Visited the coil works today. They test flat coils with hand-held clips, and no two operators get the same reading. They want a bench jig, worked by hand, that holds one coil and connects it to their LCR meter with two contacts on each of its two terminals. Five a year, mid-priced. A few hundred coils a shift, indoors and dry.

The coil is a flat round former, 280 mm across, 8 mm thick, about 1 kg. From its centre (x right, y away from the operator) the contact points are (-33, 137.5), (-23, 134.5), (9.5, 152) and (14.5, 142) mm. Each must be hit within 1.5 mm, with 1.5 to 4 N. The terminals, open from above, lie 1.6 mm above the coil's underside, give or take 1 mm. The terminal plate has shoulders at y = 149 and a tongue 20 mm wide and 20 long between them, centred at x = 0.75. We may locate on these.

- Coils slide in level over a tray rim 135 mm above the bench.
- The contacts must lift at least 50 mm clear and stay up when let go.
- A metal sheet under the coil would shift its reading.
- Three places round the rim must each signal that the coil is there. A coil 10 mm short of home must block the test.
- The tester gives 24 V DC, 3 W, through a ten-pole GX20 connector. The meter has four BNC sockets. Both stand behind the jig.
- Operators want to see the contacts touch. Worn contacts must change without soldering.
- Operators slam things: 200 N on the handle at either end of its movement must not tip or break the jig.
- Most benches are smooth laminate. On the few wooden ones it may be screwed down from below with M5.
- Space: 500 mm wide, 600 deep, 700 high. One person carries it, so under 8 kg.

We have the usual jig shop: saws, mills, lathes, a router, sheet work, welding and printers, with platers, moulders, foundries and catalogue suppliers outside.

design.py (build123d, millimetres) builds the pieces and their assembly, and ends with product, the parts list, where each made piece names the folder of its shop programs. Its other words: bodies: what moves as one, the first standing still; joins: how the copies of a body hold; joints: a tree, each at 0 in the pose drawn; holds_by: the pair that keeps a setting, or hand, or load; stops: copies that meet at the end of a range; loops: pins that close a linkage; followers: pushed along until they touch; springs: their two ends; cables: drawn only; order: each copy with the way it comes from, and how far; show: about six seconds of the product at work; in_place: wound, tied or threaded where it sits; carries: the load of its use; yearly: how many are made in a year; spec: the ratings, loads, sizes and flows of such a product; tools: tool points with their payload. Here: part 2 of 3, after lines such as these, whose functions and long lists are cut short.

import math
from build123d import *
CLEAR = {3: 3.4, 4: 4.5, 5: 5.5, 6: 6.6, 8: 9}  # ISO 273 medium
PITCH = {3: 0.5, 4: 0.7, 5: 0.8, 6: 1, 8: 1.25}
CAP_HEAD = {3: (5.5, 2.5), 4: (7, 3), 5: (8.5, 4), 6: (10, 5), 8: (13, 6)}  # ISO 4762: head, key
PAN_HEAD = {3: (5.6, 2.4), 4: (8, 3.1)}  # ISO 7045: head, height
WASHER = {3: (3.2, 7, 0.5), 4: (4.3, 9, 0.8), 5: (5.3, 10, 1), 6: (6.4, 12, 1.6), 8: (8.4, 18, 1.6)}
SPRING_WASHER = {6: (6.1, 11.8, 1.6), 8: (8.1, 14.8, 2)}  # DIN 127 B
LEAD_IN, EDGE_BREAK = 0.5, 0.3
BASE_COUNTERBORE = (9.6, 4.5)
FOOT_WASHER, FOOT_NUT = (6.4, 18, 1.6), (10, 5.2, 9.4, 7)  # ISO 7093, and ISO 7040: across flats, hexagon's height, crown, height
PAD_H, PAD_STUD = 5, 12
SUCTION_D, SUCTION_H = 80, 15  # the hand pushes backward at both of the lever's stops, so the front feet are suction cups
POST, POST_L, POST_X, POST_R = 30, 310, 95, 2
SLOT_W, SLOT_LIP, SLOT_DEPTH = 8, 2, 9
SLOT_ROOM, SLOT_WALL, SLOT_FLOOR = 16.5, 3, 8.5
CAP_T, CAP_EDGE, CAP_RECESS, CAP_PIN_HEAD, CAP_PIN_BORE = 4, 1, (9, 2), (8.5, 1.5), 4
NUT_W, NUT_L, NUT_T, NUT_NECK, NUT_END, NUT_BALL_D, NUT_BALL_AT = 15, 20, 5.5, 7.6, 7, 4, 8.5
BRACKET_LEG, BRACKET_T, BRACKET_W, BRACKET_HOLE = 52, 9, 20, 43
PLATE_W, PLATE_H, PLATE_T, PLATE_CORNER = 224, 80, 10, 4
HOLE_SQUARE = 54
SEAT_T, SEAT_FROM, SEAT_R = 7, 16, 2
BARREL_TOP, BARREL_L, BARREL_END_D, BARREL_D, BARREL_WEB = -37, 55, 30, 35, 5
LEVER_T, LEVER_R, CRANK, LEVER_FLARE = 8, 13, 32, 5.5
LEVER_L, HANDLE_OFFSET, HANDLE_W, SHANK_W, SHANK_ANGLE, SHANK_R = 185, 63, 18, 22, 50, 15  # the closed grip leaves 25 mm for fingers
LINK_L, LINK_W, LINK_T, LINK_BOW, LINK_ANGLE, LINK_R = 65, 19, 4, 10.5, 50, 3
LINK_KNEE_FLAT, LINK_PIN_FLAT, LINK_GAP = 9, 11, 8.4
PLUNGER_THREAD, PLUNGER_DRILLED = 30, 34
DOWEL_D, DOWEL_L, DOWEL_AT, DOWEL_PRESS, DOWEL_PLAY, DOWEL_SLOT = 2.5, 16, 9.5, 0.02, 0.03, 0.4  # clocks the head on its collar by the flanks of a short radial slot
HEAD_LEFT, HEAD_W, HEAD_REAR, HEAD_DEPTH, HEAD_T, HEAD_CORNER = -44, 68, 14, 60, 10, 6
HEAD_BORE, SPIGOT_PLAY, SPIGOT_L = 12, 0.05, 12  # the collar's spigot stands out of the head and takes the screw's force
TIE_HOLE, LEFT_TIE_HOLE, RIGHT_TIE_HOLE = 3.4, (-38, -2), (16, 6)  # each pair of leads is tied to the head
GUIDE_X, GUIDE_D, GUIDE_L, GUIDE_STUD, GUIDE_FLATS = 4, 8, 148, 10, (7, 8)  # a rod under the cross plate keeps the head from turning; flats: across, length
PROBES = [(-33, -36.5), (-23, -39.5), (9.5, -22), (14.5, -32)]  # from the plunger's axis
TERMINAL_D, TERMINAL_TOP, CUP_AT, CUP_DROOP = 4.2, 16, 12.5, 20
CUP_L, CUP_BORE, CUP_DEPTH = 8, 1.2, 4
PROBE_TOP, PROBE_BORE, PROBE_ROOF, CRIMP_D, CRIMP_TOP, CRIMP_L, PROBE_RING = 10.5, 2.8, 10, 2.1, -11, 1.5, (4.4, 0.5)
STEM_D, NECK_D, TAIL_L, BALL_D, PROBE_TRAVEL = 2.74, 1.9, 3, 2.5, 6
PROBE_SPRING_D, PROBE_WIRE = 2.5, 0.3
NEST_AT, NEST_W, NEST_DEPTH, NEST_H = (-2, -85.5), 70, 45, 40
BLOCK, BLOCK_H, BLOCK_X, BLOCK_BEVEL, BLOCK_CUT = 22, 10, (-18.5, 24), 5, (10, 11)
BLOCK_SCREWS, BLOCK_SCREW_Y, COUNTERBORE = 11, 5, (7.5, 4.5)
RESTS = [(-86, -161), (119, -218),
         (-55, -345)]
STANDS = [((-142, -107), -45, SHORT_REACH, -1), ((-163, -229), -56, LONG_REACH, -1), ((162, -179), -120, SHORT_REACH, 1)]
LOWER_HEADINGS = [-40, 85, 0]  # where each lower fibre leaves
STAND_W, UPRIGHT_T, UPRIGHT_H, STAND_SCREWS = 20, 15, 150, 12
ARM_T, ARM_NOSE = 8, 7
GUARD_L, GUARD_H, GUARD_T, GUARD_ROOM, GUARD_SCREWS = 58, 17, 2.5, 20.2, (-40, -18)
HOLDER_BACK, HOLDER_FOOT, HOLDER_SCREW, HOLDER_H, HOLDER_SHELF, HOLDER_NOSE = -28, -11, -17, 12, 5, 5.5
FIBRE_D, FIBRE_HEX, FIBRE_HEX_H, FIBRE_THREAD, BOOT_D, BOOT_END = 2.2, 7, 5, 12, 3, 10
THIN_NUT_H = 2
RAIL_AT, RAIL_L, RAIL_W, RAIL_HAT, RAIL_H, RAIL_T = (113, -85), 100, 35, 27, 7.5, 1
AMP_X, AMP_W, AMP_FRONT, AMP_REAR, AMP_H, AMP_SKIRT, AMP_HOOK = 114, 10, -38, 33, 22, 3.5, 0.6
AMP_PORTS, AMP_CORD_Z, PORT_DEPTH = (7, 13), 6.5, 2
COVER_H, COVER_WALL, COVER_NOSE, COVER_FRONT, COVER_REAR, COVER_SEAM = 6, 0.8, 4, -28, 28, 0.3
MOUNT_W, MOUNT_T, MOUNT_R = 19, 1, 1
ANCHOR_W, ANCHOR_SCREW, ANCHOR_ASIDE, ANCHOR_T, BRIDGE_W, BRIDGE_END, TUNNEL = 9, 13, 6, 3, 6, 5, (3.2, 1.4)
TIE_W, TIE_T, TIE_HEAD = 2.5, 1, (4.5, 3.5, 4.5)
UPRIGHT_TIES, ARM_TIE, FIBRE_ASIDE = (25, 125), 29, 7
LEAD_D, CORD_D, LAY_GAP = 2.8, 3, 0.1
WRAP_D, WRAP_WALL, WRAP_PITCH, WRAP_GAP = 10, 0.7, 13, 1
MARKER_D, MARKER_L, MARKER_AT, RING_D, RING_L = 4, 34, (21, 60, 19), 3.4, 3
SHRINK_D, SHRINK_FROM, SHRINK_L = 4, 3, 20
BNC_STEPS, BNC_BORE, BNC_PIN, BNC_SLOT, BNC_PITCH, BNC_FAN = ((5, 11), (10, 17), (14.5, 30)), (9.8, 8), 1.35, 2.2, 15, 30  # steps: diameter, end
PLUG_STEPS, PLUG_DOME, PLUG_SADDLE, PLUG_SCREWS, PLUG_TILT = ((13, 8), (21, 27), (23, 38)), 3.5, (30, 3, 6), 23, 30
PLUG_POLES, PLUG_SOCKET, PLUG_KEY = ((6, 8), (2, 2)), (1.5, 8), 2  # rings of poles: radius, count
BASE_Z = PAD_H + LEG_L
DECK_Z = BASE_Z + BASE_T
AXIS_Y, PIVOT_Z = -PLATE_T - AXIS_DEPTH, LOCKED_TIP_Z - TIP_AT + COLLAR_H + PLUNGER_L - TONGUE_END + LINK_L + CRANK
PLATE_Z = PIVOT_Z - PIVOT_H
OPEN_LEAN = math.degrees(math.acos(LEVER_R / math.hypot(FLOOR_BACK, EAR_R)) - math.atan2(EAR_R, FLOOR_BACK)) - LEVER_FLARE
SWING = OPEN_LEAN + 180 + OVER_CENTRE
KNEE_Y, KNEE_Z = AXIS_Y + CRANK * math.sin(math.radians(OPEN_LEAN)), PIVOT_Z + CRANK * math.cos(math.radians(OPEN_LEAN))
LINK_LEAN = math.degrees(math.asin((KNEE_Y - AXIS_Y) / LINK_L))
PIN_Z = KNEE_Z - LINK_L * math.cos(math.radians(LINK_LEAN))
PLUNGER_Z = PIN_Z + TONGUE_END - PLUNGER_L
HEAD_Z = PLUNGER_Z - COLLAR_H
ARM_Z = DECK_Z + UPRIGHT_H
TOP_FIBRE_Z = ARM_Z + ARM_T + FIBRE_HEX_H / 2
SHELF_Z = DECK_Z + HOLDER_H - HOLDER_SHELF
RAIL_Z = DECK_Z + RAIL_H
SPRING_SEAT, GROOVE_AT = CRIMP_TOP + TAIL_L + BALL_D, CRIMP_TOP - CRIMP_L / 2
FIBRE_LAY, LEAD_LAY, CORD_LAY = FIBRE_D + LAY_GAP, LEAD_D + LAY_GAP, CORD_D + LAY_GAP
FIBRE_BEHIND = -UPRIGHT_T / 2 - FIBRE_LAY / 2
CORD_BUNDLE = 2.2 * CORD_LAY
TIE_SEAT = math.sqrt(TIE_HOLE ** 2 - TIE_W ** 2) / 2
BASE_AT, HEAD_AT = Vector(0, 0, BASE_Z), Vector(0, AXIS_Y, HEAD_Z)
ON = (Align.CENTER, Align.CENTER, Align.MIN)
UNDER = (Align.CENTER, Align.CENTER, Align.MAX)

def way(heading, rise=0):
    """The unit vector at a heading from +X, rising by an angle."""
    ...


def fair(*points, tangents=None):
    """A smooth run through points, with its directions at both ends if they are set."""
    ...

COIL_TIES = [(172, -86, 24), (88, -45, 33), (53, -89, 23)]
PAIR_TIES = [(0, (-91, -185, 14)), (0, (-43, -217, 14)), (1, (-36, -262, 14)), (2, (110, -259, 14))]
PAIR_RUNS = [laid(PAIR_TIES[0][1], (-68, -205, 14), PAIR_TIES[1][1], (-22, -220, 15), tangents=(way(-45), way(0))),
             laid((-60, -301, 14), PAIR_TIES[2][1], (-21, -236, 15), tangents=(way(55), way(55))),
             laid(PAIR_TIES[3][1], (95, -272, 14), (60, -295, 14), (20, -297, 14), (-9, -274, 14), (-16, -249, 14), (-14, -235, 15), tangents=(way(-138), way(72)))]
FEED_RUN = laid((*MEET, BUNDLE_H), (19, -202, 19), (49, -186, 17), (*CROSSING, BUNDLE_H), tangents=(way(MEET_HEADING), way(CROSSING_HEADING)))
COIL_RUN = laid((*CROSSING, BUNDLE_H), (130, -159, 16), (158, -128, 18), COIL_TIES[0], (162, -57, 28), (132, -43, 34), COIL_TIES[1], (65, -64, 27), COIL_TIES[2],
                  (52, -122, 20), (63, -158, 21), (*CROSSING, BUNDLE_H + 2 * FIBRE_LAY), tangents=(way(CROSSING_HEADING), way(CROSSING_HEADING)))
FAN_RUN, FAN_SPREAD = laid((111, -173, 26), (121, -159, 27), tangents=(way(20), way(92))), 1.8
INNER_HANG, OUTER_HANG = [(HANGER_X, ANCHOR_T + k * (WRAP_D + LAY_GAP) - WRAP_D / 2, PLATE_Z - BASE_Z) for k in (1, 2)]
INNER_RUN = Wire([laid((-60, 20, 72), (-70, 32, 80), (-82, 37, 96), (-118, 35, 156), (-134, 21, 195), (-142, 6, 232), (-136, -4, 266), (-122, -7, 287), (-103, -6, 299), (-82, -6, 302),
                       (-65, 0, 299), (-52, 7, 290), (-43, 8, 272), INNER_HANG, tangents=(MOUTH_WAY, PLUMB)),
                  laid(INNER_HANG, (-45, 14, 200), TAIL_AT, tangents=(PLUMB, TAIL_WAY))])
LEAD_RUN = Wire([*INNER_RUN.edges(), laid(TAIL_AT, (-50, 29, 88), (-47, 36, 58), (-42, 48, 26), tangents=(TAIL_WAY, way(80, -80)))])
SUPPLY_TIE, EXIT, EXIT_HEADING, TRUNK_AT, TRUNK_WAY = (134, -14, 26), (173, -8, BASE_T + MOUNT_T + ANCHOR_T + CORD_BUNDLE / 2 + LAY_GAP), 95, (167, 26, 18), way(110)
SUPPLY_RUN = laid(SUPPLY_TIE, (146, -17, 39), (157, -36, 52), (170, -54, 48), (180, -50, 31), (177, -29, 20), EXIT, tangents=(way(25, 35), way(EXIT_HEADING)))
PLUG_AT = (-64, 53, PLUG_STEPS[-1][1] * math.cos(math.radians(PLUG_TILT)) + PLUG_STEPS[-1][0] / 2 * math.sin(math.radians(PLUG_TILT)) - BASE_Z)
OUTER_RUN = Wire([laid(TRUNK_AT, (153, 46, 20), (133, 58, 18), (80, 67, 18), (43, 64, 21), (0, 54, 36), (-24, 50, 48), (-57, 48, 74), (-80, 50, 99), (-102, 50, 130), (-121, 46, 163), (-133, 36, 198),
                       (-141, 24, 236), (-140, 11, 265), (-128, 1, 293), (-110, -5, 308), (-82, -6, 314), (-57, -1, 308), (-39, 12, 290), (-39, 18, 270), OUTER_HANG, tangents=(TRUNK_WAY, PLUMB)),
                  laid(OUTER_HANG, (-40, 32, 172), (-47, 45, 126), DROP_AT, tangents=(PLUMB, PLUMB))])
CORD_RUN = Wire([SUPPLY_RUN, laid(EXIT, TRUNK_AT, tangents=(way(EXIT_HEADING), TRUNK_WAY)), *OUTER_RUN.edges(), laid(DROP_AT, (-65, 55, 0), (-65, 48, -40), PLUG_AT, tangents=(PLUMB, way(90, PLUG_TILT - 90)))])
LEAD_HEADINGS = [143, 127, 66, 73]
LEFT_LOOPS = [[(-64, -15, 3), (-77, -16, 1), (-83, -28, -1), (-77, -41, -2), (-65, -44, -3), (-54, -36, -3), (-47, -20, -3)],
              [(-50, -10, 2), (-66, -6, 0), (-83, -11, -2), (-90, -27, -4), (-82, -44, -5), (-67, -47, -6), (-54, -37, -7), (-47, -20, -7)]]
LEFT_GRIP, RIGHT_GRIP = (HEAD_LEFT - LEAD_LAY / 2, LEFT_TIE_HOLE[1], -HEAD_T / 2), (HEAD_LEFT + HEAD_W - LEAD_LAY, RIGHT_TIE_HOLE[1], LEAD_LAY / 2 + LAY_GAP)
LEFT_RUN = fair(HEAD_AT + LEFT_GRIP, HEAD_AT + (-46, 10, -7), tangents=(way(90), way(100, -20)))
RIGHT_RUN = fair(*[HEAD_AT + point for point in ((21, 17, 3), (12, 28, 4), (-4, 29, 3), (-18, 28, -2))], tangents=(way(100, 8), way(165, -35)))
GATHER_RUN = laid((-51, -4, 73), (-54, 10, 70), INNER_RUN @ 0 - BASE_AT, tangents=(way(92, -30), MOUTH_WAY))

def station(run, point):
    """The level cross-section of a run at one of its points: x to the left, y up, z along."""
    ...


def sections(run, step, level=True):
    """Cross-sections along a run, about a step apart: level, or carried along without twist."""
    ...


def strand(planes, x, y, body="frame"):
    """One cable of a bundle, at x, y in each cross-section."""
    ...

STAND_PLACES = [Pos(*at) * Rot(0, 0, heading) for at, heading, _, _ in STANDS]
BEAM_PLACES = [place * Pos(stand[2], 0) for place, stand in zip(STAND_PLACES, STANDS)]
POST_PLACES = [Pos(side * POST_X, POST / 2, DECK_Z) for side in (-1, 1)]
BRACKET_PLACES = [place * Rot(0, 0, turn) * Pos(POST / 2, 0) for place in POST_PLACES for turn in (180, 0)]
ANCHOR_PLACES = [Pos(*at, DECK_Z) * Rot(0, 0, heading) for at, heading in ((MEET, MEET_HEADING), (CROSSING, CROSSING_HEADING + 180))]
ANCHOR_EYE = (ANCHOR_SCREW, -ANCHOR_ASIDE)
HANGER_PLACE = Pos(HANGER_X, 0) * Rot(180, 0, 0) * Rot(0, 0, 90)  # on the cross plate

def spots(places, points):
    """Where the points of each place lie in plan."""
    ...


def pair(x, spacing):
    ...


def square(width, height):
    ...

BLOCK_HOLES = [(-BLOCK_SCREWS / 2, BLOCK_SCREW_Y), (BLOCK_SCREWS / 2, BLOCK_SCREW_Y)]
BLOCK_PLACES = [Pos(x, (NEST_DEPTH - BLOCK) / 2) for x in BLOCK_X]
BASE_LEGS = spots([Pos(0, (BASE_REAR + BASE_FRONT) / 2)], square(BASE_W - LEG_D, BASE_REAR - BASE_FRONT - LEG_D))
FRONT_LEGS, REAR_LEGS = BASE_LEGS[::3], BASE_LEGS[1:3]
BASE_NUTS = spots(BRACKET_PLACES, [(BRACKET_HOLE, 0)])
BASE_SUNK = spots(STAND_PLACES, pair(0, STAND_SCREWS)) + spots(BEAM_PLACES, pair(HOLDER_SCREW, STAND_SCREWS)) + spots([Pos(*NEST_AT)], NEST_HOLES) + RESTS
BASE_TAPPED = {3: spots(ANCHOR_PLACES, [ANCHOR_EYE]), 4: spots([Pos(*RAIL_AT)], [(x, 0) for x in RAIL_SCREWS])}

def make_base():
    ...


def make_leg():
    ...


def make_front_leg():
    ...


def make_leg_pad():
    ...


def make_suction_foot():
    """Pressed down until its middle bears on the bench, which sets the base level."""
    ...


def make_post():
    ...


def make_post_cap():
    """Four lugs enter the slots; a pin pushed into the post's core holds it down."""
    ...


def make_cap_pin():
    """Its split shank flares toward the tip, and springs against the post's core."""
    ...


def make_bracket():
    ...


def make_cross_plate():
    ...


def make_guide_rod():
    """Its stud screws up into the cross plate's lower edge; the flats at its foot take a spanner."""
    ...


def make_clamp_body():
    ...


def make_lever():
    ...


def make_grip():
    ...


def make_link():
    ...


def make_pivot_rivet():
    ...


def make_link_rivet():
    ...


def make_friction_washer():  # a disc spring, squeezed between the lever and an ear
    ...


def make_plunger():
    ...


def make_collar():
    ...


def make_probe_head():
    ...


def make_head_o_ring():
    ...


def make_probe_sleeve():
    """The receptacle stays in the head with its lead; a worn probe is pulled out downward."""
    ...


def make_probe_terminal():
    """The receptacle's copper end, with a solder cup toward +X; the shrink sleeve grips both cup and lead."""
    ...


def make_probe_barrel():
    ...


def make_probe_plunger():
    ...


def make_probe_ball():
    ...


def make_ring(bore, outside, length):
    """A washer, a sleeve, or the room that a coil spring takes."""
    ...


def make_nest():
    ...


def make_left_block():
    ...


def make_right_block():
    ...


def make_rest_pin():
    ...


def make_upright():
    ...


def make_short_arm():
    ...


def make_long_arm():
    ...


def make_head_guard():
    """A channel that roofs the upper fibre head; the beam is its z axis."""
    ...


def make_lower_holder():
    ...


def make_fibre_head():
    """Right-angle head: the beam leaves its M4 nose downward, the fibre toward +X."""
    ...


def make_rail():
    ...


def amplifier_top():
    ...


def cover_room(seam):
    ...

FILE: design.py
def make_amplifier():
    """Its origin lies on the rail's top."""
    width, length, middle = AMP_W - 0.1, AMP_REAR - AMP_FRONT, (AMP_REAR + AMP_FRONT) / 2
    with BuildPart() as case:
        with Locations((0, middle, -AMP_SKIRT)):
            Box(width, length, AMP_H + AMP_SKIRT, align=ON)
        fillet(case.edges().filter_by(Axis.Z), COVER_WALL)
        with BuildSketch(Plane.YZ):  # the rail's seat, with a hook and a lead-in on each side
            edge = RAIL_W / 2
            half = [(edge + 1, -AMP_SKIRT), (edge - AMP_HOOK, -RAIL_T - LEAD_IN), (edge - AMP_HOOK, -RAIL_T), (edge, -RAIL_T), (edge, 0)]
            Polygon(*half, *[(-y, z) for y, z in reversed(half)], align=None)
        extrude(amount=AMP_W, both=True, mode=Mode.SUBTRACT)
        with Locations(*[Pos(0, AMP_FRONT, z) * Rot(90, 0, 0) for z in AMP_PORTS]):
            Hole(FIBRE_LAY / 2 + LAY_GAP, PORT_DEPTH)
        with Locations(Pos(0, AMP_REAR, AMP_CORD_Z) * Rot(-90, 0, 0)):
            Cone(CORD_D, CORD_D * 0.7, PORT_DEPTH, align=ON)
        add(Pos(0, 0, AMP_H) * (amplifier_top() - cover_room(COVER_SEAM)))  # the nose and the hinge, with the cover between them
        with BuildSketch(Plane.XY.offset(AMP_H)):  # fibre lock, level lamps, sensitivity screw, timer and light/dark switches
            for y, size in ((-17, (6, 6)), (-4, (4, 16)), (15, (2, 4)), (22, (2, 4))):
                with Locations((0, y)):
                    Rectangle(*size)
            with Locations((0, 8)):
                Circle(2.5)
                Rectangle(5, 0.8, rotation=30, mode=Mode.SUBTRACT)
        extrude(amount=1.5)
    return case.part


def make_amplifier_cover():
    with BuildPart() as cover:
        add(amplifier_top())
        add(cover_room(0), mode=Mode.INTERSECT)
        offset(amount=-COVER_WALL, openings=cover.faces().sort_by(Axis.Z)[0])
    return cover.part


def make_tie_mount():
    """A square adhesive pad with a bridge; the bundle runs along X."""
    with BuildPart() as mount:
        with BuildSketch():
            RectangleRounded(MOUNT_W, MOUNT_W, MOUNT_R)
        extrude(amount=MOUNT_T)
        with Locations((0, 0, MOUNT_T)):
            Box(2 * BRIDGE_END, BRIDGE_W, ANCHOR_T, align=ON)
            Box(TUNNEL[0], ANCHOR_W, TUNNEL[1], align=ON, mode=Mode.SUBTRACT)
    return mount.part


def make_tie_anchor():
    """The tie passes under its bridge, at the origin; the bundle runs along X."""
    with BuildPart() as anchor:
        with BuildSketch():
            Rectangle(2 * BRIDGE_END, BRIDGE_W)
            Polygon((BRIDGE_END, BRIDGE_W / 2), (BRIDGE_END - 2, -BRIDGE_W / 2), (ANCHOR_EYE[0] - 2, ANCHOR_EYE[1] - 4), (ANCHOR_EYE[0] + 2, ANCHOR_EYE[1] + 4), align=None)
            with Locations(ANCHOR_EYE):
                Circle(ANCHOR_W / 2)
                Circle(CLEAR[3] / 2, mode=Mode.SUBTRACT)
        extrude(amount=ANCHOR_T)
        Box(TUNNEL[0], ANCHOR_W, TUNNEL[1], align=ON, mode=Mode.SUBTRACT)
    return anchor.part


def tie(loop, head_at):
    """A cable tie drawn tight round a loop, with its tail cut off."""
    with BuildPart() as part:
        with BuildSketch():
            add(loop)
            offset(amount=TIE_T)
        extrude(amount=TIE_W / 2, both=True)
        with Locations(head_at):
            head = Box(*TIE_HEAD, align=(Align.CENTER, Align.MIN, Align.CENTER), mode=Mode.PRIVATE)
        add(head.solid().fillet(TIE_T, head.edges()))
        extrude(loop, TIE_HEAD[2], both=True, mode=Mode.SUBTRACT)
    return part.part


def make_bundle_tie(width, height, radius, anchored=False):
    """Round a bundle that runs along Z; an anchored tie also takes in the bridge below it."""
    drop = (ANCHOR_T - TUNNEL[1]) * anchored
    width, height = width + 2 * LAY_GAP, height + 2 * LAY_GAP
    with BuildSketch() as loop:
        with Locations((0, -drop / 2)):
            Rectangle(width, height + drop)
        fillet(loop.vertices().group_by(Axis.Y)[-1], radius)
        fillet(loop.vertices().group_by(Axis.Y)[0], LEAD_IN if anchored else radius)
    return tie(loop.sketch, Pos(0, height / 2))


def make_bar_tie(depth, fibre_x, fibre_y):
    """Round a bar of the stands' width, and a fibre on its +Y face."""
    top = fibre_y + FIBRE_LAY / 2 + LAY_GAP
    with BuildSketch() as loop:
        Polygon((-STAND_W / 2, depth / 2), (-STAND_W / 2, -depth / 2), (STAND_W / 2, -depth / 2), (STAND_W / 2, depth / 2), (fibre_x + 1, top), (fibre_x - 1, top), align=None)
    return tie(loop.sketch, Pos(-STAND_W / 2, depth / 2 - TIE_HEAD[0] / 2) * Rot(0, 0, 90))


def make_left_head_tie():
    """Through its hole in the head, and round the left edge and the two leads on it."""
    hole, out = LEFT_TIE_HOLE[0] - TIE_SEAT, HEAD_LEFT - LEAD_LAY
    with BuildSketch() as loop:
        Polygon((hole, 0), (HEAD_LEFT, 0), (out, LEAD_LAY - HEAD_T / 2), (out, -LEAD_LAY - HEAD_T / 2), (HEAD_LEFT, -HEAD_T), (hole, -HEAD_T), align=None)
    return tie(loop.sketch, Pos((hole + HEAD_LEFT) / 2, -HEAD_T) * Rot(0, 0, 180))


def make_right_head_tie():
    """Through its hole in the head, over the two leads on top, and round the right edge."""
    hole, edge, top = RIGHT_TIE_HOLE[0] + TIE_SEAT, HEAD_LEFT + HEAD_W, 2 * RIGHT_GRIP[2]
    with BuildSketch() as loop:
        Polygon((hole, top), (hole, -HEAD_T), (edge, -HEAD_T), (edge, top), align=None)
        fillet(loop.vertices().group_by(Axis.Y)[-1], LEAD_D / 2)
    return tie(loop.sketch, Pos((hole + edge) / 2, -HEAD_T) * Rot(0, 0, 180))


def make_spiral_wrap(run):
    """A polyethylene band wound left-handed along a run."""
    half = 5  # cross-sections in half a turn
    planes = sections(run, WRAP_PITCH / (2 * half), level=False)
    count, inside, rails = len(planes) - 2 * half, WRAP_D - 2 * WRAP_WALL, []
    for ahead, d in ((0, WRAP_D), (2 * half, WRAP_D), (2 * half, inside), (0, inside)):
        helix = [planes[k + ahead].from_local_coords(way(-180 * k / half) * (d / 2) - Vector(0, 0, WRAP_GAP * bool(ahead))) for k in range(count)]
        along = [helix[min(k + 1, count - 1)] - helix[max(k - 1, 0)] for k in range(count)]
        rails.append([Edge.make_spline(helix[k:k + half + 1], [along[k], along[k + half]]) for k in range(0, count - half, half)])
    sides = [Face.make_surface_from_curves(a, b) for one, other in zip(rails, rails[1:] + rails[:1]) for a, b in zip(one, other)]
    ends = [Face.make_surface_from_curves(Edge.make_line(a, b), Edge.make_line(d, c)) for a, b, c, d in ([rail[-end] @ end for rail in rails] for end in (0, 1))]
    with BuildPart() as wrap:
        add(Solid(Shell(sides + ends)).fix(), clean=False)
    return wrap.part


def make_measuring_plug():  # BNC, IEC 61169-8; the lead enters at z = 0
    with BuildPart() as plug:
        for (d, end), (_, start) in zip(BNC_STEPS, ((0, 0), *BNC_STEPS)):
            with Locations((0, 0, start)):
                Cylinder(d / 2, end - start, align=ON)
        chamfer(plug.edges().filter_by(GeomType.CIRCLE).group_by(SortBy.RADIUS)[-1], LEAD_IN)
        with Locations((0, 0, end)):
            Cylinder(BNC_BORE[0] / 2, BNC_BORE[1], align=UNDER, mode=Mode.SUBTRACT)
            Box(d, BNC_SLOT, BNC_BORE[1] / 2, align=UNDER, mode=Mode.SUBTRACT)
        with Locations((0, 0, end - BNC_BORE[1])):
            Cylinder(BNC_PIN / 2, BNC_BORE[1] - 1, align=ON)
    return plug.part


def make_sensor_plug():
    """A keyed circular plug with a coupling ring; the cords enter at z = 0, under a saddle with two screws."""
    with BuildPart() as plug:
        for (d, end), (_, start) in zip(PLUG_STEPS, ((0, 0), *PLUG_STEPS)):
            with Locations((0, 0, start)):
                Cylinder(d / 2, end - start, align=ON)
        fillet(plug.edges().filter_by(GeomType.CIRCLE).group_by(SortBy.RADIUS)[1].sort_by(Axis.Z)[0], PLUG_DOME)
        Box(*PLUG_SADDLE, align=ON)
        for x in (-PLUG_SCREWS / 2, PLUG_SCREWS / 2):
            add(Pos(x, -PLUG_SADDLE[1] / 2, PLUG_SADDLE[2] / 2) * Rot(90, 0, 0) * make_pan_screw(3, 2 * PLUG_SADDLE[1]))
        Cylinder(CORD_BUNDLE / 2, PLUG_SADDLE[2], align=ON, mode=Mode.SUBTRACT)
        with Locations((0, 0, end)):
            for radius, count in PLUG_POLES:
                with PolarLocations(radius, count):
                    Hole(PLUG_SOCKET[0] / 2, PLUG_SOCKET[1])
            with Locations((0, d / 2 - 1.5 * PLUG_KEY)):
                Box(PLUG_KEY, PLUG_KEY, PLUG_SOCKET[1], align=UNDER, mode=Mode.SUBTRACT)
    return plug.part


# ---------------------------------------------------------------- fasteners

def make_cap_screw(d, length):
    head, key = CAP_HEAD[d]
    with BuildPart() as screw:
        Cylinder(head / 2, d, align=ON)
        Cylinder(d / 2, length, align=UNDER)
        chamfer(screw.edges().group_by(Axis.Z)[0] + screw.edges().group_by(Axis.Z)[-1], d / 12)
        with BuildSketch(Plane.XY.offset(d)):
            RegularPolygon(key / 2, 6, major_radius=False)
        extrude(amount=-0.55 * d, mode=Mode.SUBTRACT)
    return screw.part


def make_pan_screw(d, length):
    head, height = PAN_HEAD[d]
    with BuildPart() as screw:
        Cylinder(head / 2, height, align=ON)
        fillet(screw.edges().group_by(Axis.Z)[-1], height / 2)
        Cylinder(d / 2, length, align=UNDER)
        chamfer(screw.edges().group_by(Axis.Z)[0], d / 10)
        with BuildSketch(Plane.XY.offset(height)):
            Rectangle(head / 2, d / 5)
            Rectangle(d / 5, head / 2)
        extrude(amount=-0.6 * height, mode=Mode.SUBTRACT)
    return screw.part


def make_spring_washer(d):
    with BuildPart() as washer:
        add(make_ring(*SPRING_WASHER[d]))
        Box(2 * d, LEAD_IN, d, align=(Align.MIN, Align.CENTER, Align.CENTER), mode=Mode.SUBTRACT)
    return washer.part


def make_thin_nut():
    with BuildPart() as nut:
        with BuildSketch():
            RegularPolygon(FIBRE_HEX / 2, 6, major_radius=False)
        extrude(amount=THIN_NUT_H)
        Hole(4 / 2)
    return nut.part


def make_slot_nut():
    """Its shoulders lie on z = 0, against the slot's lips; a sprung ball bears on the slot's floor and keeps it where it is put."""
    half = [(SLOT_FLOOR / 2, -NUT_T), (NUT_W / 2, LEAD_IN - SLOT_WALL), (NUT_W / 2, 0), (NUT_NECK / 2, 0), (NUT_NECK / 2, SLOT_LIP - LEAD_IN)]
    with BuildPart() as nut:
        with BuildSketch(Plane.XZ.offset(NUT_END)):
            Polygon(*half, *[(-x, z) for x, z in reversed(half)], align=None)
        extrude(amount=NUT_L, dir=(0, 1, 0))
        with Locations((0, NUT_BALL_AT, SLOT_LIP - SLOT_DEPTH)):
            Sphere(NUT_BALL_D / 2, align=ON)
        Hole(6 / 2)
    return nut.part


def make_dowel():
    with BuildPart() as dowel:
        Cylinder(DOWEL_D / 2, DOWEL_L, align=ON)
        chamfer(dowel.edges().filter_by(GeomType.CIRCLE), EDGE_BREAK)
    return dowel.part


def make_foot_nut():
    flats, hexagon, crown, height = FOOT_NUT
    with BuildPart() as nut:
        with BuildSketch():
            RegularPolygon(flats / 2, 6, major_radius=False)
        extrude(amount=hexagon)
        Cylinder(crown / 2, height, align=ON)
        fillet(nut.edges().group_by(Axis.Z)[-1], 1)
        Hole(6 / 2)
    return nut.part


# ---------------------------------------------------------------- cable routes

AMP_PLACES = [Pos(AMP_X + k * AMP_W, RAIL_AT[1], RAIL_Z) for k in (-1, 0, 1)]
UPPER_HEADS = [place * Pos(0, 0, ARM_Z + ARM_T) * Rot(0, 0, 180) for place in BEAM_PLACES]
LOWER_HEADS = [place * Pos(0, 0, SHELF_Z) * Rot(0, 0, heading) * Rot(180, 0, 0) for place, heading in zip(BEAM_PLACES, LOWER_HEADINGS)]
PROBE_PLACES = [Pos(x, AXIS_Y + y, HEAD_Z) for x, y in PROBES]
SOLDER_CUPS = [Plane(place.position + (0, 0, CUP_AT), z_dir=way(heading, -CUP_DROOP)) for place, heading in zip(PROBE_PLACES, LEAD_HEADINGS)]
FIBRE_SPOTS = [((1 - k) * FIBRE_LAY, level * FIBRE_LAY / 2) for k in range(3) for level in (-1, 1)]
LEAD_SPOTS = [(x * LEAD_LAY / 2, y * LEAD_LAY / 2) for x, y in ((1, 1), (1, -1), (-1, -1), (-1, 1))]
LEAD_SECTIONS, CORD_SECTIONS = sections(LEAD_RUN, 12, level=False), sections(CORD_RUN, 10, level=False)
BNC_PLACES = [LEAD_SECTIONS[-1].location * Pos(x * BNC_PITCH / LEAD_LAY, y * BNC_PITCH / LEAD_LAY, BNC_FAN) for x, y in LEAD_SPOTS]
# From the foot of each upright to the start of its pair
FIBRE_DROPS = [[(-158, -113, 20), (-155, -130, 15), (-141, -151, 14), (-115, -171, 15)],
               [(-181, -232, 19), (-179, -253, 14), (-172, -277, 13), (-150, -322, 13), (-118, -350, 13), (-88, -348, 14), (-71, -322, 15)],
               [(179, -181, 19), (177, -198, 15), (169, -212, 14), (147, -236, 15)]]


def waypoint(place, point, along):
    at = (place * Pos(*point)).position
    return ["frame", at, (place * Pos(*along)).position - place.position]


def between(start, points, end):
    """Waypoints on a fair curve from one waypoint to another."""
    run = fair(start[1], *points, end[1], tangents=(start[2], end[2]))
    return [[start[0], point, run.tangent_at(run.param_at_point(point))] for point in points]


def fibre_route(k, upper):
    """From a fibre head of sensor k to its port in amplifier k."""
    x, y = FIBRE_SPOTS[2 * k + upper]
    paired = strand(sections(PAIR_RUNS[k], 15), 0, y)
    route = [waypoint((UPPER_HEADS if upper else LOWER_HEADS)[k], (BOOT_END, 0, FIBRE_HEX_H / 2), (1, 0, 0))]
    if upper:
        place, aside, bend, down = STAND_PLACES[k], STANDS[k][3] * FIBRE_ASIDE, 5 * FIBRE_D, (0, 0, -1)
        route += [waypoint(place, (-UPRIGHT_T / 4, 0, TOP_FIBRE_Z), (-1, 0, 0)), waypoint(place, (-UPRIGHT_T / 4 - bend, 0, TOP_FIBRE_Z - bend), down),
                  waypoint(place, (FIBRE_BEHIND, aside, DECK_Z + UPRIGHT_TIES[1] + TIE_W), down), waypoint(place, (FIBRE_BEHIND, aside, DECK_Z + UPRIGHT_TIES[0] - TIE_W), down)]
        route += between(route[-1], [BASE_AT + point for point in FIBRE_DROPS[k]], paired[0])
    bundled = strand(sections(FEED_RUN, 15) + sections(COIL_RUN, 15)[1:], x, y) + strand(sections(FAN_RUN, 15), x * FAN_SPREAD, y * FAN_SPREAD)
    return route + paired + bundled + [waypoint(AMP_PLACES[k], (0, AMP_FRONT + depth, AMP_PORTS[upper]), (0, 1, 0)) for depth in (-1, PORT_DEPTH)]


def lead_route(k):
    """From the solder cup of probe k to its plug."""
    route = strand([SOLDER_CUPS[k].offset(out) for out in (CUP_L, SHRINK_FROM + SHRINK_L)], 0, 0, "plunger")
    if k < 2:
        tied = strand(sections(LEFT_RUN, 10), 0, (0.5 - k) * LEAD_LAY, "plunger")
        route += between(route[-1], [HEAD_AT + point for point in LEFT_LOOPS[k]], tied[0]) + tied
    else:
        route += strand([Plane(HEAD_AT + RIGHT_GRIP, x_dir=way(180), z_dir=way(90)), *sections(RIGHT_RUN, 10)], (2.5 - k) * LEAD_LAY, 0, "plunger")
    return route + strand(sections(GATHER_RUN, 10)[:-1] + LEAD_SECTIONS, *LEAD_SPOTS[k]) + [waypoint(BNC_PLACES[k], (0, 0, 0), (0, 0, 1))]


def supply_route(k):
    """From amplifier k to the sensor plug."""
    spot = way(-30 + 120 * k) * (CORD_LAY / math.sqrt(3))
    return [waypoint(AMP_PLACES[k], (0, AMP_REAR + PORT_DEPTH, AMP_CORD_Z), (0, 1, 0))] + strand([*CORD_SECTIONS, CORD_SECTIONS[-1].offset(PLUG_SADDLE[2])], spot.X, spot.Y)


if __name__ == "__main__":
    over, forward = Rot(180, 0, 0), Rot(90, 0, 0)
    plate_at = Pos(0, 0, PLATE_Z) * forward
    body_at = plate_at * Pos(0, 0, PLATE_T)
    lever_at = Pos(0, AXIS_Y, PIVOT_Z) * Rot(-OPEN_LEAN, 0, 0) * Rot(0, -90, 0)
    links_at = Pos(0, KNEE_Y, KNEE_Z) * Rot(-LINK_LEAN, 0, 0) * Rot(0, 90, 0)
    nest_at = Pos(*NEST_AT, DECK_Z)
    head_at, hanger_at = Pos(HEAD_AT), plate_at * HANGER_PLACE
    under_head = head_at * Pos(0, 0, -SPIGOT_L) * over
    post_seats = [place * Pos(BRACKET_T, 0, BRACKET_HOLE) * Rot(0, 0, 90) * forward for place in BRACKET_PLACES]
    plate_seats = [body_at * Pos(*point) for point in square(2 * POST_X, HOLE_SQUARE)]
    foot_seats = [Pos(*point, DECK_Z + BRACKET_T) for point in BASE_NUTS]
    m6_seats = post_seats + plate_seats + foot_seats
    m8_seats = [body_at * Pos(*point, SEAT_T) for point in square(HOLE_SQUARE, HOLE_SQUARE)] + [under_head]
    arm_seats = [Pos(*point, ARM_Z + ARM_T) for point in spots(STAND_PLACES, pair(0, STAND_SCREWS))]
    nut_places = [seat * Pos(0, 0, -BRACKET_T - SLOT_LIP) for seat in post_seats] + [seat * Pos(0, 0, -PLATE_T - SLOT_LIP) for seat in plate_seats]
    on_washer = {d: Pos(0, 0, WASHER[d][2]) for d in WASHER}
    on_both = {d: Pos(0, 0, WASHER[d][2] + SPRING_WASHER[d][2]) for d in SPRING_WASHER}
    base_seats = [Pos(*point, BASE_Z + BASE_COUNTERBORE[1]) * over for point in BASE_SUNK]
    guard_seats = [place * Pos(x, -STAND_W / 2 - GUARD_T, ARM_Z + ARM_T / 2) * forward for place in BEAM_PLACES for x in GUARD_SCREWS]
    wrap_ends = [station(GATHER_RUN, GATHER_RUN @ (1 - TIE_W / GATHER_RUN.length)), sections(INNER_RUN, 12, level=False)[-1].offset(TIE_W)]

    post, post_cap, bracket, link, link_rivet = make_post(), make_post_cap(), make_bracket(), make_link(), make_link_rivet()
    leg, leg_pad, cap_pin, friction_washer = make_leg(), make_leg_pad(), make_cap_pin(), make_friction_washer()
    front_leg, suction_foot = make_front_leg(), make_suction_foot()
    sleeve, terminal, probe_barrel, probe_plunger, probe_ball = make_probe_sleeve(), make_probe_terminal(), make_probe_barrel(), make_probe_plunger(), make_probe_ball()
    probe_spring = make_ring(PROBE_SPRING_D - 2 * PROBE_WIRE, PROBE_SPRING_D, PROBE_ROOF - SPRING_SEAT)
    rest_pin, upright, short_arm, guard, holder = make_rest_pin(), make_upright(), make_short_arm(), make_head_guard(), make_lower_holder()
    fibre_head, amplifier, cover, anchor = make_fibre_head(), make_amplifier(), make_amplifier_cover(), make_tie_anchor()
    washer = {d: make_ring(*WASHER[d]) for d in WASHER}
    spring_washer = {d: make_spring_washer(d) for d in SPRING_WASHER}
    frame_screw, clamp_screw, arm_screw, block_screw = make_cap_screw(6, 20), make_cap_screw(8, 20), make_cap_screw(4, 20), make_cap_screw(4, 16)
    base_screw, guard_screw, foot_screw, leg_screw = make_pan_screw(4, 16), make_cap_screw(3, 10), make_cap_screw(6, 35), make_cap_screw(5, 25)
    small_screw, rail_screw = make_pan_screw(3, 10), make_pan_screw(4, 10)
    thin_nut, slot_nut, foot_nut, foot_washer = make_thin_nut(), make_slot_nut(), make_foot_nut(), make_ring(*FOOT_WASHER)
    upright_tie = make_bar_tie(UPRIGHT_T, FIBRE_ASIDE, -FIBRE_BEHIND)
    pair_tie, coil_tie = make_bundle_tie(FIBRE_LAY, 2 * FIBRE_LAY, FIBRE_D / 2), make_bundle_tie(3 * FIBRE_LAY, 2 * FIBRE_LAY, FIBRE_D / 2)
    lead_tie, wrap_tie = [make_bundle_tie(2 * LEAD_LAY, rows * LEAD_LAY, LEAD_D / 2) for rows in (1, 2)]
    measuring_plug = make_measuring_plug()
    marker, marker_ring, shrink = make_ring(FIBRE_LAY, MARKER_D, MARKER_L), make_ring(FIBRE_LAY, RING_D, RING_L), make_ring(LEAD_LAY, SHRINK_D, SHRINK_L)

    assembly = Compound(children=[
        Pos(BASE_AT) * make_base(),  # Base-1
        *[Pos(*point, PAD_H) * leg for point in REAR_LEGS],  # Leg
        *[Pos(*point, PAD_H) * leg_pad for point in REAR_LEGS],  # Leg pad
        *[Pos(*point, SUCTION_H) * front_leg for point in FRONT_LEGS],  # Front leg
        *[Pos(*point) * suction_foot for point in FRONT_LEGS],  # Suction foot
        *[Pos(*point, DECK_Z) * washer[5] for point in BASE_LEGS],  # Leg washer
        *[Pos(*point, DECK_Z) * on_washer[5] * leg_screw for point in BASE_LEGS],  # Leg screw
        *[seat * on_both[6] * foot_screw for seat in foot_seats],  # Foot screw
        *[Pos(*point, BASE_Z) * over * foot_washer for point in BASE_NUTS],  # Foot washer
        *[Pos(*point, BASE_Z - FOOT_WASHER[2]) * over * foot_nut for point in BASE_NUTS],  # Foot nut
        *[place * post for place in POST_PLACES],  # Post
        *[place * Pos(0, 0, POST_L) * post_cap for place in POST_PLACES],  # Post cap
        *[place * Pos(0, 0, POST_L + CAP_T - CAP_RECESS[1]) * cap_pin for place in POST_PLACES],  # Cap pin
        *[place * forward * bracket for place in BRACKET_PLACES],  # Bracket
        *[place * slot_nut for place in nut_places],  # Slot nut
        *[seat * washer[6] for seat in m6_seats],  # Frame washer
        *[seat * on_washer[6] * spring_washer[6] for seat in m6_seats],  # Frame lock washer
        *[seat * on_both[6] * frame_screw for seat in post_seats + plate_seats],  # Frame screw
        plate_at * make_cross_plate(),  # Cross plate-1
        Pos(GUIDE_X, -PLATE_T / 2, PLATE_Z - PLATE_H / 2) * make_guide_rod(),  # Guide rod-1
        body_at * make_clamp_body(),  # Clamp body-1
        *[seat * washer[8] for seat in m8_seats],  # Clamp washer
        *[seat * on_washer[8] * spring_washer[8] for seat in m8_seats],  # Clamp lock washer
        *[seat * on_both[8] * clamp_screw for seat in m8_seats[:4]],  # Clamp screw
        lever_at * make_lever(),  # Lever-1
        lever_at * Pos(LEVER_L, HANDLE_OFFSET) * make_grip(),  # Grip-1
        lever_at * make_pivot_rivet(),  # Pivot rivet-1
        *[lever_at * Rot(turn, 0, 0) * friction_washer for turn in (0, 180)],  # Friction washer
        *[links_at * Rot(turn, 0, 0) * Pos(0, 0, LINK_GAP / 2) * link for turn in (0, 180)],  # Link
        *[links_at * Pos(x, 0) * link_rivet for x in (0, LINK_L)],  # Link rivet
        Pos(0, AXIS_Y, PLUNGER_Z) * make_plunger(),  # Plunger-1
        head_at * Pos(0, -DOWEL_AT, -DOWEL_L / 2) * make_dowel(),  # Dowel-1
        head_at * make_collar(),  # Collar-1
        head_at * make_probe_head(),  # Probe head-1
        head_at * Pos(0, 0, -(HEAD_T + SPIGOT_L) / 2) * make_head_o_ring(),  # Head O-ring-1
        under_head * on_both[8] * make_cap_screw(8, 40),  # Head screw-1
        *[place * Rot(0, 0, heading) * sleeve for place, heading in zip(PROBE_PLACES, LEAD_HEADINGS)],  # Probe sleeve
        *[place * Rot(0, 0, heading) * terminal for place, heading in zip(PROBE_PLACES, LEAD_HEADINGS)],  # Probe terminal
        *[place * probe_barrel for place in PROBE_PLACES],  # Probe barrel
        *[place * probe_plunger for place in PROBE_PLACES],  # Probe plunger
        *[place * Pos(0, 0, CRIMP_TOP + TAIL_L) * probe_ball for place in PROBE_PLACES],  # Probe ball
        *[place * Pos(0, 0, SPRING_SEAT) * probe_spring for place in PROBE_PLACES],  # Probe spring
        nest_at * make_nest(),  # Nest-1
        nest_at * Pos(0, 0, NEST_H) * BLOCK_PLACES[0] * make_left_block(),  # Left block-1
        nest_at * Pos(0, 0, NEST_H) * BLOCK_PLACES[1] * make_right_block(),  # Right block-1

        *[nest_at * Pos(*point, NEST_H + BLOCK_H - COUNTERBORE[1]) * block_screw for point in spots(BLOCK_PLACES, BLOCK_HOLES)],  # Block screw
        *[Pos(*point, DECK_Z) * rest_pin for point in RESTS],  # Rest pin
        *[seat * washer[4] for seat in base_seats],  # Base washer
        *[seat * on_washer[4] * base_screw for seat in base_seats],  # Base screw
        *[place * Pos(0, 0, DECK_Z) * Rot(0, -90, 0) * upright for place in STAND_PLACES],  # Upright
        *[place * Pos(0, 0, ARM_Z) * short_arm for place in STAND_PLACES[::2]],  # Short arm
        STAND_PLACES[1] * Pos(0, 0, ARM_Z) * make_long_arm(),  # Long arm-1
        *[seat * washer[4] for seat in arm_seats],  # Arm washer
        *[seat * on_washer[4] * arm_screw for seat in arm_seats],  # Arm screw
        *[place * Pos(0, 0, ARM_Z) * guard for place in BEAM_PLACES],  # Head guard
        *[seat * washer[3] for seat in guard_seats],  # Guard washer
        *[seat * on_washer[3] * guard_screw for seat in guard_seats],  # Guard screw
        *[place * Pos(0, 0, DECK_Z) * holder for place in BEAM_PLACES],  # Lower holder
        *[place * fibre_head for place in UPPER_HEADS + LOWER_HEADS],  # Fibre head
        *[place * Pos(0, 0, z) * thin_nut for z in (ARM_Z - THIN_NUT_H, DECK_Z + HOLDER_H) for place in BEAM_PLACES],  # Fibre nut
        Pos(*RAIL_AT, DECK_Z) * make_rail(),  # Rail-1
        *[Pos(*point, DECK_Z + RAIL_T) * rail_screw for point in BASE_TAPPED[4]],  # Rail screw
        *[place * amplifier for place in AMP_PLACES],  # Amplifier
        *[place * Pos(0, 0, AMP_H) * cover for place in AMP_PLACES],  # Amplifier cover
        *[place * anchor for place in (*ANCHOR_PLACES, hanger_at)],  # Tie anchor
        *[place * Pos(*ANCHOR_EYE, ANCHOR_T) * small_screw for place in ANCHOR_PLACES],  # Anchor screw
        hanger_at * Pos(*ANCHOR_EYE, ANCHOR_T) * make_pan_screw(3, 8),  # Hanger screw-1
        Pos(*EXIT[:2], DECK_Z) * Rot(0, 0, EXIT_HEADING) * make_tie_mount(),  # Tie mount-1
        *[place * Pos(0, 0, DECK_Z + z) * Rot(90 - 90 * stand[3], 0, 90) * upright_tie for place, stand in zip(STAND_PLACES, STANDS) for z in UPRIGHT_TIES],  # Upright tie
        STAND_PLACES[1] * Pos(ARM_TIE, 0, ARM_Z + ARM_T / 2) * Rot(0, 0, -90) * forward * make_bar_tie(ARM_T, 0, (ARM_T + FIBRE_HEX_H) / 2),  # Arm tie-1
        *[station(PAIR_RUNS[k], BASE_AT + point).location * pair_tie for k, point in PAIR_TIES],  # Pair tie
        *[station(COIL_RUN, BASE_AT + point).location * coil_tie for point in COIL_TIES],  # Coil tie
        station(FEED_RUN, FEED_RUN @ 0).location * make_bundle_tie(3 * FIBRE_LAY, 2 * FIBRE_LAY, FIBRE_D / 2, True),  # Meeting tie-1
        station(FEED_RUN, FEED_RUN @ 1).location * Pos(0, FIBRE_LAY) * make_bundle_tie(3 * FIBRE_LAY, 4 * FIBRE_LAY, FIBRE_D / 2, True),  # Crossing tie-1
        station(SUPPLY_RUN, BASE_AT + EXIT).location * make_bundle_tie(CORD_BUNDLE, CORD_BUNDLE, CORD_BUNDLE / 2, True),  # Exit tie-1
        CORD_SECTIONS[0].location * make_bundle_tie(CORD_BUNDLE, CORD_BUNDLE, CORD_BUNDLE / 2),  # Supply tie-1
        Pos(BASE_AT + (Vector(INNER_HANG) + OUTER_HANG) / 2) * make_bundle_tie(WRAP_D, 2 * WRAP_D + LAY_GAP, WRAP_D / 2, True),  # Hanger tie-1
        head_at * Pos(0, LEFT_TIE_HOLE[1]) * forward * make_left_head_tie(),  # Left head tie-1
        head_at * Pos(0, RIGHT_TIE_HOLE[1]) * forward * make_right_head_tie(),  # Right head tie-1
        *[station(RIGHT_RUN, RIGHT_RUN @ end).location * lead_tie for end in (0, 1)],  # Lead tie
        *[plane.location * Rot(0, 0, turn) * wrap_tie for plane, turn in zip(wrap_ends, (-90, 0))],  # Wrap tie
        *[place * Pos(x - MARKER_L / 2, 0, TOP_FIBRE_Z) * Rot(0, 90, 0) * marker for place, x in zip(STAND_PLACES, MARKER_AT)],  # Marker sleeve
        *[station(FAN_RUN, FAN_RUN @ 0).location * Pos(x * FAN_SPREAD, y * FAN_SPREAD, -RING_L / 2) * marker_ring for x, y in FIBRE_SPOTS],  # Marker ring
        *[cup.offset(SHRINK_FROM).location * shrink for cup in SOLDER_CUPS],  # Shrink sleeve
        Location() * make_spiral_wrap(OUTER_RUN),  # Outer wrap-1
        Location() * make_spiral_wrap(INNER_RUN),  # Inner wrap-1
        *[place * measuring_plug for place in BNC_PLACES],  # Measuring plug
        Pos(BASE_AT + PLUG_AT) * Rot(PLUG_TILT, 180, 0) * make_sensor_plug(),  # Sensor plug-1
    ])


def made(folder, material, finish, **more):
    return {"folder": folder, "material": material, "finish": finish, **more}


def bought(name, material, finish, **more):
    return {"bought": name, "material": material, "finish": finish, **more}


def thread(male, d, start, end):
    return [{"male": male, "d": d, "pitch": PITCH[d], "from": [0, 0, start], "to": [0, 0, end]}]


def copies(name, *numbers):
    return [f"{name}-{n}" for n in numbers]


def put(names, source, travel=40):
    return {"put": names, "from": list(source), "travel": travel}


def screwed(screw, washers, source, travel=30):
    """A screw whose washers go onto its shank first."""
    return [{"group": screw.lower(), "steps": [{"put": [screw]}, *[put([washer], -Vector(source), travel) for washer in washers]]}, put([f"@{screw.lower()}"], source, travel)]


def bolt(kind, numbers, source):
    """A screw with its washers at each of these seats."""
    washers = ("lock washer", "washer") if kind in ("Frame", "Clamp") else ("washer",)
    return [step for n in numbers for step in screwed(f"{kind} screw-{n}", [f"{kind} {piece}-{n}" for piece in washers], source)]


UP, DOWN, LEFT, RIGHT, FRONT, REAR = (0, 0, 1), (0, 0, -1), (-1, 0, 0), (1, 0, 0), (0, -1, 0), (0, 1, 0)
FOUR, THREE, SIX = (1, 2, 3, 4), (1, 2, 3), (1, 2, 3, 4, 5, 6)
LEGS = ["Front leg-1", "Leg-1", "Leg-2", "Front leg-2"]
CLAMP = "push-pull toggle clamp, plunger 20 mm with M8 end, stroke 64 mm, holds 5 kN, lever with 0.5 N m friction pivot"
PROBE = "spring contact probe 3.5 mm, 6 mm travel, 1.7 to 3.3 N, 5 A"
RECEPTACLE = "receptacle for 3.5 mm contact probe, with solder cup and spring catches, 12 N pull-out"
END_CAP = "end cap with push pin for 30 x 30 slot 8 profile"
AMPLIFIER = "fibre-optic sensor amplifier 24 V 1 W, NPN output, with DIN rail clip"
TIES = {"Upright tie": 6, "Arm tie": 1, "Pair tie": 4, "Coil tie": 3, "Meeting tie": 1, "Crossing tie": 1, "Exit tie": 1, "Supply tie": 1, "Lead tie": 2, "Wrap tie": 2,
        "Hanger tie": 1, "Left head tie": 1, "Right head tie": 1}

product = {
    "name": "Hand-lever coil inspection jig",
    "yearly": 5,  # built to order by a small jig shop
    "pieces": {
        "Base": made("base", "acrylic", "clear"),
        "Post": made("post", "aluminium 6063-T6", "anodised aluminium"),
        "Leg": made("leg", "acetal (POM)", "white plastic"),
        "Front leg": made("front_leg", "acetal (POM)", "white plastic"),
        "Cross plate": made("cross_plate", "aluminium 6061-T6", "aluminium"),
        "Collar": made("collar", "free-cutting steel 11SMnPb30", "zinc steel"),
        "Probe head": made("probe_head", "acrylic", "clear"),
        "Nest": made("nest", "acetal (POM)", "white plastic"),
        "Left block": made("left_block", "acetal (POM)", "white plastic"),
        "Right block": made("right_block", "acetal (POM)", "white plastic"),
        "Rest pin": made("rest_pin", "acetal (POM)", "white plastic"),
        "Upright": made("upright", "acrylic", "clear"),
        "Short arm": made("short_arm", "acrylic", "clear"),
        "Long arm": made("long_arm", "acrylic", "clear"),
        "Head guard": made("head_guard", "acrylic", "clear"),
        "Lower holder": made("lower_holder", "acrylic", "clear"),
        "Clamp body": bought(CLAMP, "ductile iron", "#333335 paint"),
        "Lever": bought(CLAMP, "mild steel S235", "zinc steel"),
        "Grip": bought(CLAMP, "TPE", "red plastic"),
        "Link": bought(CLAMP, "steel DC01", "zinc steel"),
        "Pivot rivet": bought(CLAMP, "stainless steel 304", "stainless steel"),
        "Link rivet": bought(CLAMP, "stainless steel 304", "stainless steel"),
        "Friction washer": bought(CLAMP, "spring steel", "blackened steel"),
        "Plunger": bought(CLAMP, "steel C45", "nickel", threads=thread(False, 8, 0, PLUNGER_THREAD)),
        "Guide rod": bought("ground linear shaft 8 x 148 with M6 x 10 stud end and 7 mm spanner flats", "stainless steel 420", "stainless steel", threads=thread(True, 6, 0, GUIDE_STUD)),
        "Bracket": bought("extruded gusset bracket 52 x 52 x 20 for slot 8 profile", "aluminium 6063-T6", "anodised aluminium"),
        "Post cap": bought(END_CAP, "PA6", "black plastic"),
        "Cap pin": bought(END_CAP, "PA6", "black plastic", flexible=True),
        "Rail": bought("slotted top-hat rail 35 x 7.5 x 100, IEC 60715", "aluminium 6063-T6", "anodised aluminium"),
        "Leg pad": bought("rubber foot 20 x 5 with steel stud M5 x 12", "rubber", "#b9bab6 rubber", threads=thread(True, 5, 0, PAD_STUD)),
        "Suction foot": bought("rubber suction foot 80 x 15 with steel back, stud M5 x 12 and release tab, holds 250 N on a smooth bench", "rubber NBR", "#b9bab6 rubber",
                               threads=thread(True, 5, SUCTION_H, SUCTION_H + PAD_STUD)),
        "Probe sleeve": bought(RECEPTACLE, "phosphor bronze", "nickel"),
        "Probe terminal": bought(RECEPTACLE, "copper", "copper"),
        "Probe barrel": bought(PROBE, "phosphor bronze", "copper"),
        "Probe plunger": bought(PROBE, "brass C360", "gold"),
        "Probe ball": bought(PROBE, "stainless steel 420", "stainless steel"),
        "Probe spring": bought(PROBE, "stainless steel 304", "stainless steel", grams=0.1),
        "Fibre head": bought("through-beam fibre unit, right-angle M4 head, flexible fibre for bends of 4 mm radius", "brass C360", "nickel", threads=thread(True, 4, 0, -FIBRE_THREAD)),
        "Amplifier": bought(AMPLIFIER, "ABS", "black plastic", grams=22),
        "Amplifier cover": bought(AMPLIFIER, "PC", "#26282b plastic"),
        "Measuring plug": bought("BNC crimp plug for RG-174 coaxial cable", "brass C360", "nickel", grams=10),
        "Sensor plug": bought("circular cable plug GX20, 10 poles with solder cups, 5 A, with cable clamp", "zinc", "nickel", grams=30),
        "Tie mount": bought("self-adhesive cable tie mount 19 x 19", "PA6", "#55555a plastic"),
        "Tie anchor": bought("screw-down cable tie anchor", "PA6", "#d8dad4 plastic"),
        **{name: bought(f"cable tie 2.5 x 100 ({name.lower()})", "PA6", "black plastic") for name in TIES},
        **{name: bought(f"spiral wrapping band 10 mm ({name.lower()})", "LDPE", "#a9aebf plastic", flexible=True) for name in ("Outer wrap", "Inner wrap")},
        "Shrink sleeve": bought("heat-shrink sleeve 4 mm", "LDPE", "black plastic"),
        "Marker sleeve": bought("cable marker sleeve 4 x 34", "PVC", "#b5cc5a plastic"),
        "Marker ring": bought("cable marker ring", "PVC", "#e0c83c plastic"),
        "Slot nut": bought("T-slot nut M6 with spring ball, slot 8", "mild steel S235", "zinc steel", threads=thread(False, 6, SLOT_LIP - LEAD_IN, -NUT_T)),
        "Foot screw": {"bought": "ISO4762 M6x35", "finish": "zinc steel"},
        "Foot washer": bought("large plain washer 6.4 x 18 x 1.6, ISO 7093", "mild steel S235", "zinc steel"),
        "Foot nut": {"bought": "ISO7040 M6", "finish": "zinc steel"},
        "Leg screw": {"bought": "ISO4762 M5x25", "finish": "zinc steel"},
        "Leg washer": {"bought": "ISO7089 M5", "finish": "zinc steel"},
        "Dowel": {"bought": "ISO2338 2.5x16"},
        "Frame screw": {"bought": "ISO4762 M6x20", "finish": "zinc steel"},
        "Frame washer": {"bought": "ISO7089 M6", "finish": "zinc steel"},
        "Frame lock washer": bought("split lock washer 6, DIN 127 B", "spring steel", "zinc steel"),
        "Clamp screw": {"bought": "ISO4762 M8x20", "finish": "zinc steel"},
        "Clamp washer": bought("plain washer 8.4 x 18 x 1.6, JIS B1256", "mild steel S235", "zinc steel"),
        "Clamp lock washer": bought("split lock washer 8, DIN 127 B", "spring steel", "zinc steel"),
        "Head screw": {"bought": "ISO4762 M8x40", "finish": "zinc steel"},
        "Head O-ring": bought("ORING 12x2.5", "silicone", "#dcdcd8 rubber"),  # 70 Shore A
        "Block screw": {"bought": "ISO4762 M4x16", "finish": "zinc steel"},
        "Base screw": {"bought": "ISO7045 M4x16", "finish": "zinc steel"},
        "Base washer": {"bought": "ISO7089 M4", "finish": "zinc steel"},
        "Arm screw": {"bought": "ISO4762 M4x20", "finish": "zinc steel"},
        "Arm washer": {"bought": "ISO7089 M4", "finish": "zinc steel"},
        "Guard screw": {"bought": "ISO4762 M3x10", "finish": "zinc steel"},
        "Guard washer": {"bought": "ISO7089 M3", "finish": "zinc steel"},
        "Anchor screw": {"bought": "ISO7045 M3x10", "finish": "zinc steel"},
        "Hanger screw": {"bought": "ISO7045 M3x8", "finish": "zinc steel"},
        "Rail screw": {"bought": "ISO7045 M4x10", "finish": "zinc steel"},
        "Fibre nut": {"bought": "ISO4035 M4", "finish": "nickel"},
    },
    "bodies": {
        "frame": ["Base-1"],
        "lever": ["Lever-1", "Grip-1"],
        "links": copies("Link", 1, 2) + copies("Link rivet", 1, 2),
        "plunger": ["Plunger-1", "Dowel-1", "Collar-1", "Probe head-1", "Head O-ring-1", "Head screw-1", "Clamp washer-5", "Clamp lock washer-5", "Left head tie-1", "Right head tie-1", *copies("Lead tie", 1, 2),
                    *[f"{name}-{n}" for name in ("Probe sleeve", "Probe terminal", "Probe barrel", "Probe spring", "Shrink sleeve") for n in FOUR]],
        **{f"tip {n}": [f"Probe plunger-{n}", f"Probe ball-{n}"] for n in FOUR},
    },
    "joins": [
        ["Dowel-1", "Collar-1", "press"],
        *[[f"Cap pin-{n}", f"Post-{n}", "press"] for n in (1, 2)],
        *[[f"Probe sleeve-{n}", "Probe head-1", "glue"] for n in FOUR],  # epoxy, which leaves the acrylic unstressed
        *[[f"Probe barrel-{n}", f"Probe sleeve-{n}", "snap"] for n in FOUR],  # the barrel's ring bears the probe's force
        *[[f"Amplifier-{n}", "Rail-1", "clamp"] for n in THREE],
        *[[f"Upright tie-{n}", f"Upright-{(n + 1) // 2}", "tie"] for n in SIX],
        ["Arm tie-1", "Long arm-1", "tie"],
        ["Tie mount-1", "Base-1", "glue"],  # its own adhesive pad
        ["Exit tie-1", "Tie mount-1", "tie"],
        *[[f"{side} head tie-1", "Probe head-1", "tie"] for side in ("Left", "Right")],
        *[["Hanger tie-1", f"{name} wrap-1", "tie"] for name in ("Outer", "Inner")],
        *[[f"{name} tie-1", f"Tie anchor-{n}", "tie"] for name, n in zip(("Meeting", "Crossing", "Hanger"), THREE)],
    ],
    "joints": [
        {"name": "lever", "type": "hinge", "on": "frame", "moves": "lever", "at": [0, AXIS_Y, PIVOT_Z], "axis": [1, 0, 0], "range": [0, SWING], "holds_by": ["Friction washer-1", "Lever-1"]},
        {"name": "knee", "type": "hinge", "on": "lever", "moves": "links", "at": [0, KNEE_Y, KNEE_Z], "axis": [1, 0, 0]},
        {"name": "plunger", "type": "slide", "on": "frame", "moves": "plunger", "at": [0, AXIS_Y, PLATE_Z + BARREL_TOP - BARREL_L / 2], "axis": [0, 0, -1], "range": [-0.1, 2 * CRANK]},
        *[{"name": f"probe {n}", "type": "slide", "on": "plunger", "moves": f"tip {n}", "at": (place * Pos(0, 0, CRIMP_TOP)).position, "axis": [0, 0, 1], "range": [0, PROBE_TRAVEL]}
          for n, place in zip(FOUR, PROBE_PLACES)],
    ],
    "loops": [{"between": ["links", "plunger"], "at": [0, AXIS_Y, PIN_Z], "axis": [1, 0, 0]}],
    "stops": [{"joint": "lever", "at": end, "between": ["Lever-1", "Clamp body-1"]} for end in (0, SWING)],
    "followers": [{"joint": f"probe {n}", "between": [f"Probe plunger-{n}", "Nest-1"], "toward": -1} for n in FOUR],  # in use the coil's terminals lie between
    "springs": [{"copy": f"Probe spring-{n}", "from": [f"tip {n}", (place * Pos(0, 0, SPRING_SEAT)).position], "to": ["plunger", (place * Pos(0, 0, PROBE_ROOF)).position]}
                for n, place in zip(FOUR, PROBE_PLACES)],
    # Supply: 24 V DC, 0.13 A, from the tester's fused output. Each amplifier's plus, minus and output core has a solder cup of its own in the sensor plug
    # (poles 1 to 3, 4 to 6 and 7 to 9; pole 10 is empty), whose saddle grips the three jackets. Each amplifier's three cores are drawn as one cord
    # Sensors: amplifier k lights the upper head of stand k through one fibre and reads the lower head through the other.
    # Measuring: four RG-174 coaxial leads (current and sense, high and low; under 30 V and 1 A) run side by side from the receptacles' solder cups to the meter's four BNC sockets.
    # Their screens end under the shrink sleeves, and are bonded to each other in the wrap's mouth for the return current
    "cables": [
        *[{"d": FIBRE_D, "finish": "black plastic", "through": fibre_route(k, upper)} for k in range(3) for upper in (0, 1)],
        *[{"d": LEAD_D, "finish": "#66686c rubber", "through": lead_route(k)} for k in range(4)],
        *[{"d": CORD_D, "finish": "black rubber", "through": supply_route(k)} for k in range(3)],
    ],
    "order": [
        {"put": ["Base-1"]},
        put(["Nest-1"] + copies("Rest pin", *THREE) + copies("Upright", *THREE), UP),
        *[step for n in THREE for step in (
            {"group": f"receiver {n}", "steps": [{"put": [f"Lower holder-{n}"]}, put([f"Fibre head-{n + 3}"], DOWN), put([f"Fibre nut-{n + 3}"], UP)]},
            put([f"@receiver {n}"], UP, 50))],
        *bolt("Base", range(1, len(BASE_SUNK) + 1), DOWN),
        put(["Left block-1", "Right block-1"], UP),
        put(copies("Block screw", *FOUR), UP),
        *[step for n, name in zip(FOUR, LEGS) for step in (put([name], DOWN), *bolt("Leg", [n], UP))],
        put(copies("Leg pad", 1, 2) + copies("Suction foot", 1, 2), DOWN),
        put(["Rail-1", "Tie mount-1"] + copies("Tie anchor", 1, 2), UP, 60),
        put(copies("Rail screw", 1, 2) + copies("Anchor screw", 1, 2), UP, 60),
        *[step for n in (1, 2) for step in (
            {"group": f"post {n}", "steps": [
                {"put": [f"Post-{n}"]},
                put(copies("Slot nut", 2 * n - 1, 2 * n), DOWN, 60),
                put([f"Bracket-{2 * n - 1}"], LEFT), *bolt("Frame", [2 * n - 1], LEFT),
                put([f"Bracket-{2 * n}"], RIGHT), *bolt("Frame", [2 * n], RIGHT)]},
            put([f"@post {n}"], UP))],
        *[step for n in FOUR for step in (
            *screwed(f"Foot screw-{n}", [f"Frame lock washer-{n + 8}", f"Frame washer-{n + 8}"], UP, 40),
            put([f"Foot washer-{n}"], DOWN, 20),
            put([f"Foot nut-{n}"], DOWN, 20))],  # 1.5 N m over the nut's own drag: under 6 MPa on the acrylic
        put(copies("Slot nut", 5, 8), UP, 120),
        put(copies("Slot nut", 6, 7), UP, 60),
        put(["Cross plate-1"], FRONT),
        *bolt("Frame", [5, 6, 7, 8], FRONT),
        put(["Tie anchor-3"], REAR),
        put(["Hanger screw-1"], REAR),
        put(["Guide rod-1"], DOWN),
        *[put([f"Post cap-{n}", f"Cap pin-{n}"], UP) for n in (1, 2)],
        {"group": "head", "steps": [
            {"put": ["Collar-1"]},
            put(["Dowel-1"], DOWN),
            put(["Probe head-1"], DOWN),
            *[put([f"Probe sleeve-{n}", f"Probe terminal-{n}"], UP) for n in FOUR],
            *[put([f"Probe {piece}-{n}" for piece in ("barrel", "plunger", "ball", "spring")], DOWN, 50) for n in FOUR]]},
        {"group": "clamp", "steps": [
            {"put": ["Clamp body-1", "Plunger-1", "Lever-1", "Grip-1", "Pivot rivet-1", *[f"{name}-{n}" for name in ("Link", "Link rivet", "Friction washer") for n in (1, 2)]]},
            put(["@head"], DOWN),  # its rear edge and the clamp's foot lie on parallels, which keep them square and the fork clear of the bench
            put(["Head O-ring-1"], DOWN),
            *screwed("Head screw-1", ["Clamp lock washer-5", "Clamp washer-5"], DOWN, 45)]},  # 12 N m, steel on steel
        put(["@clamp"], FRONT, 120),
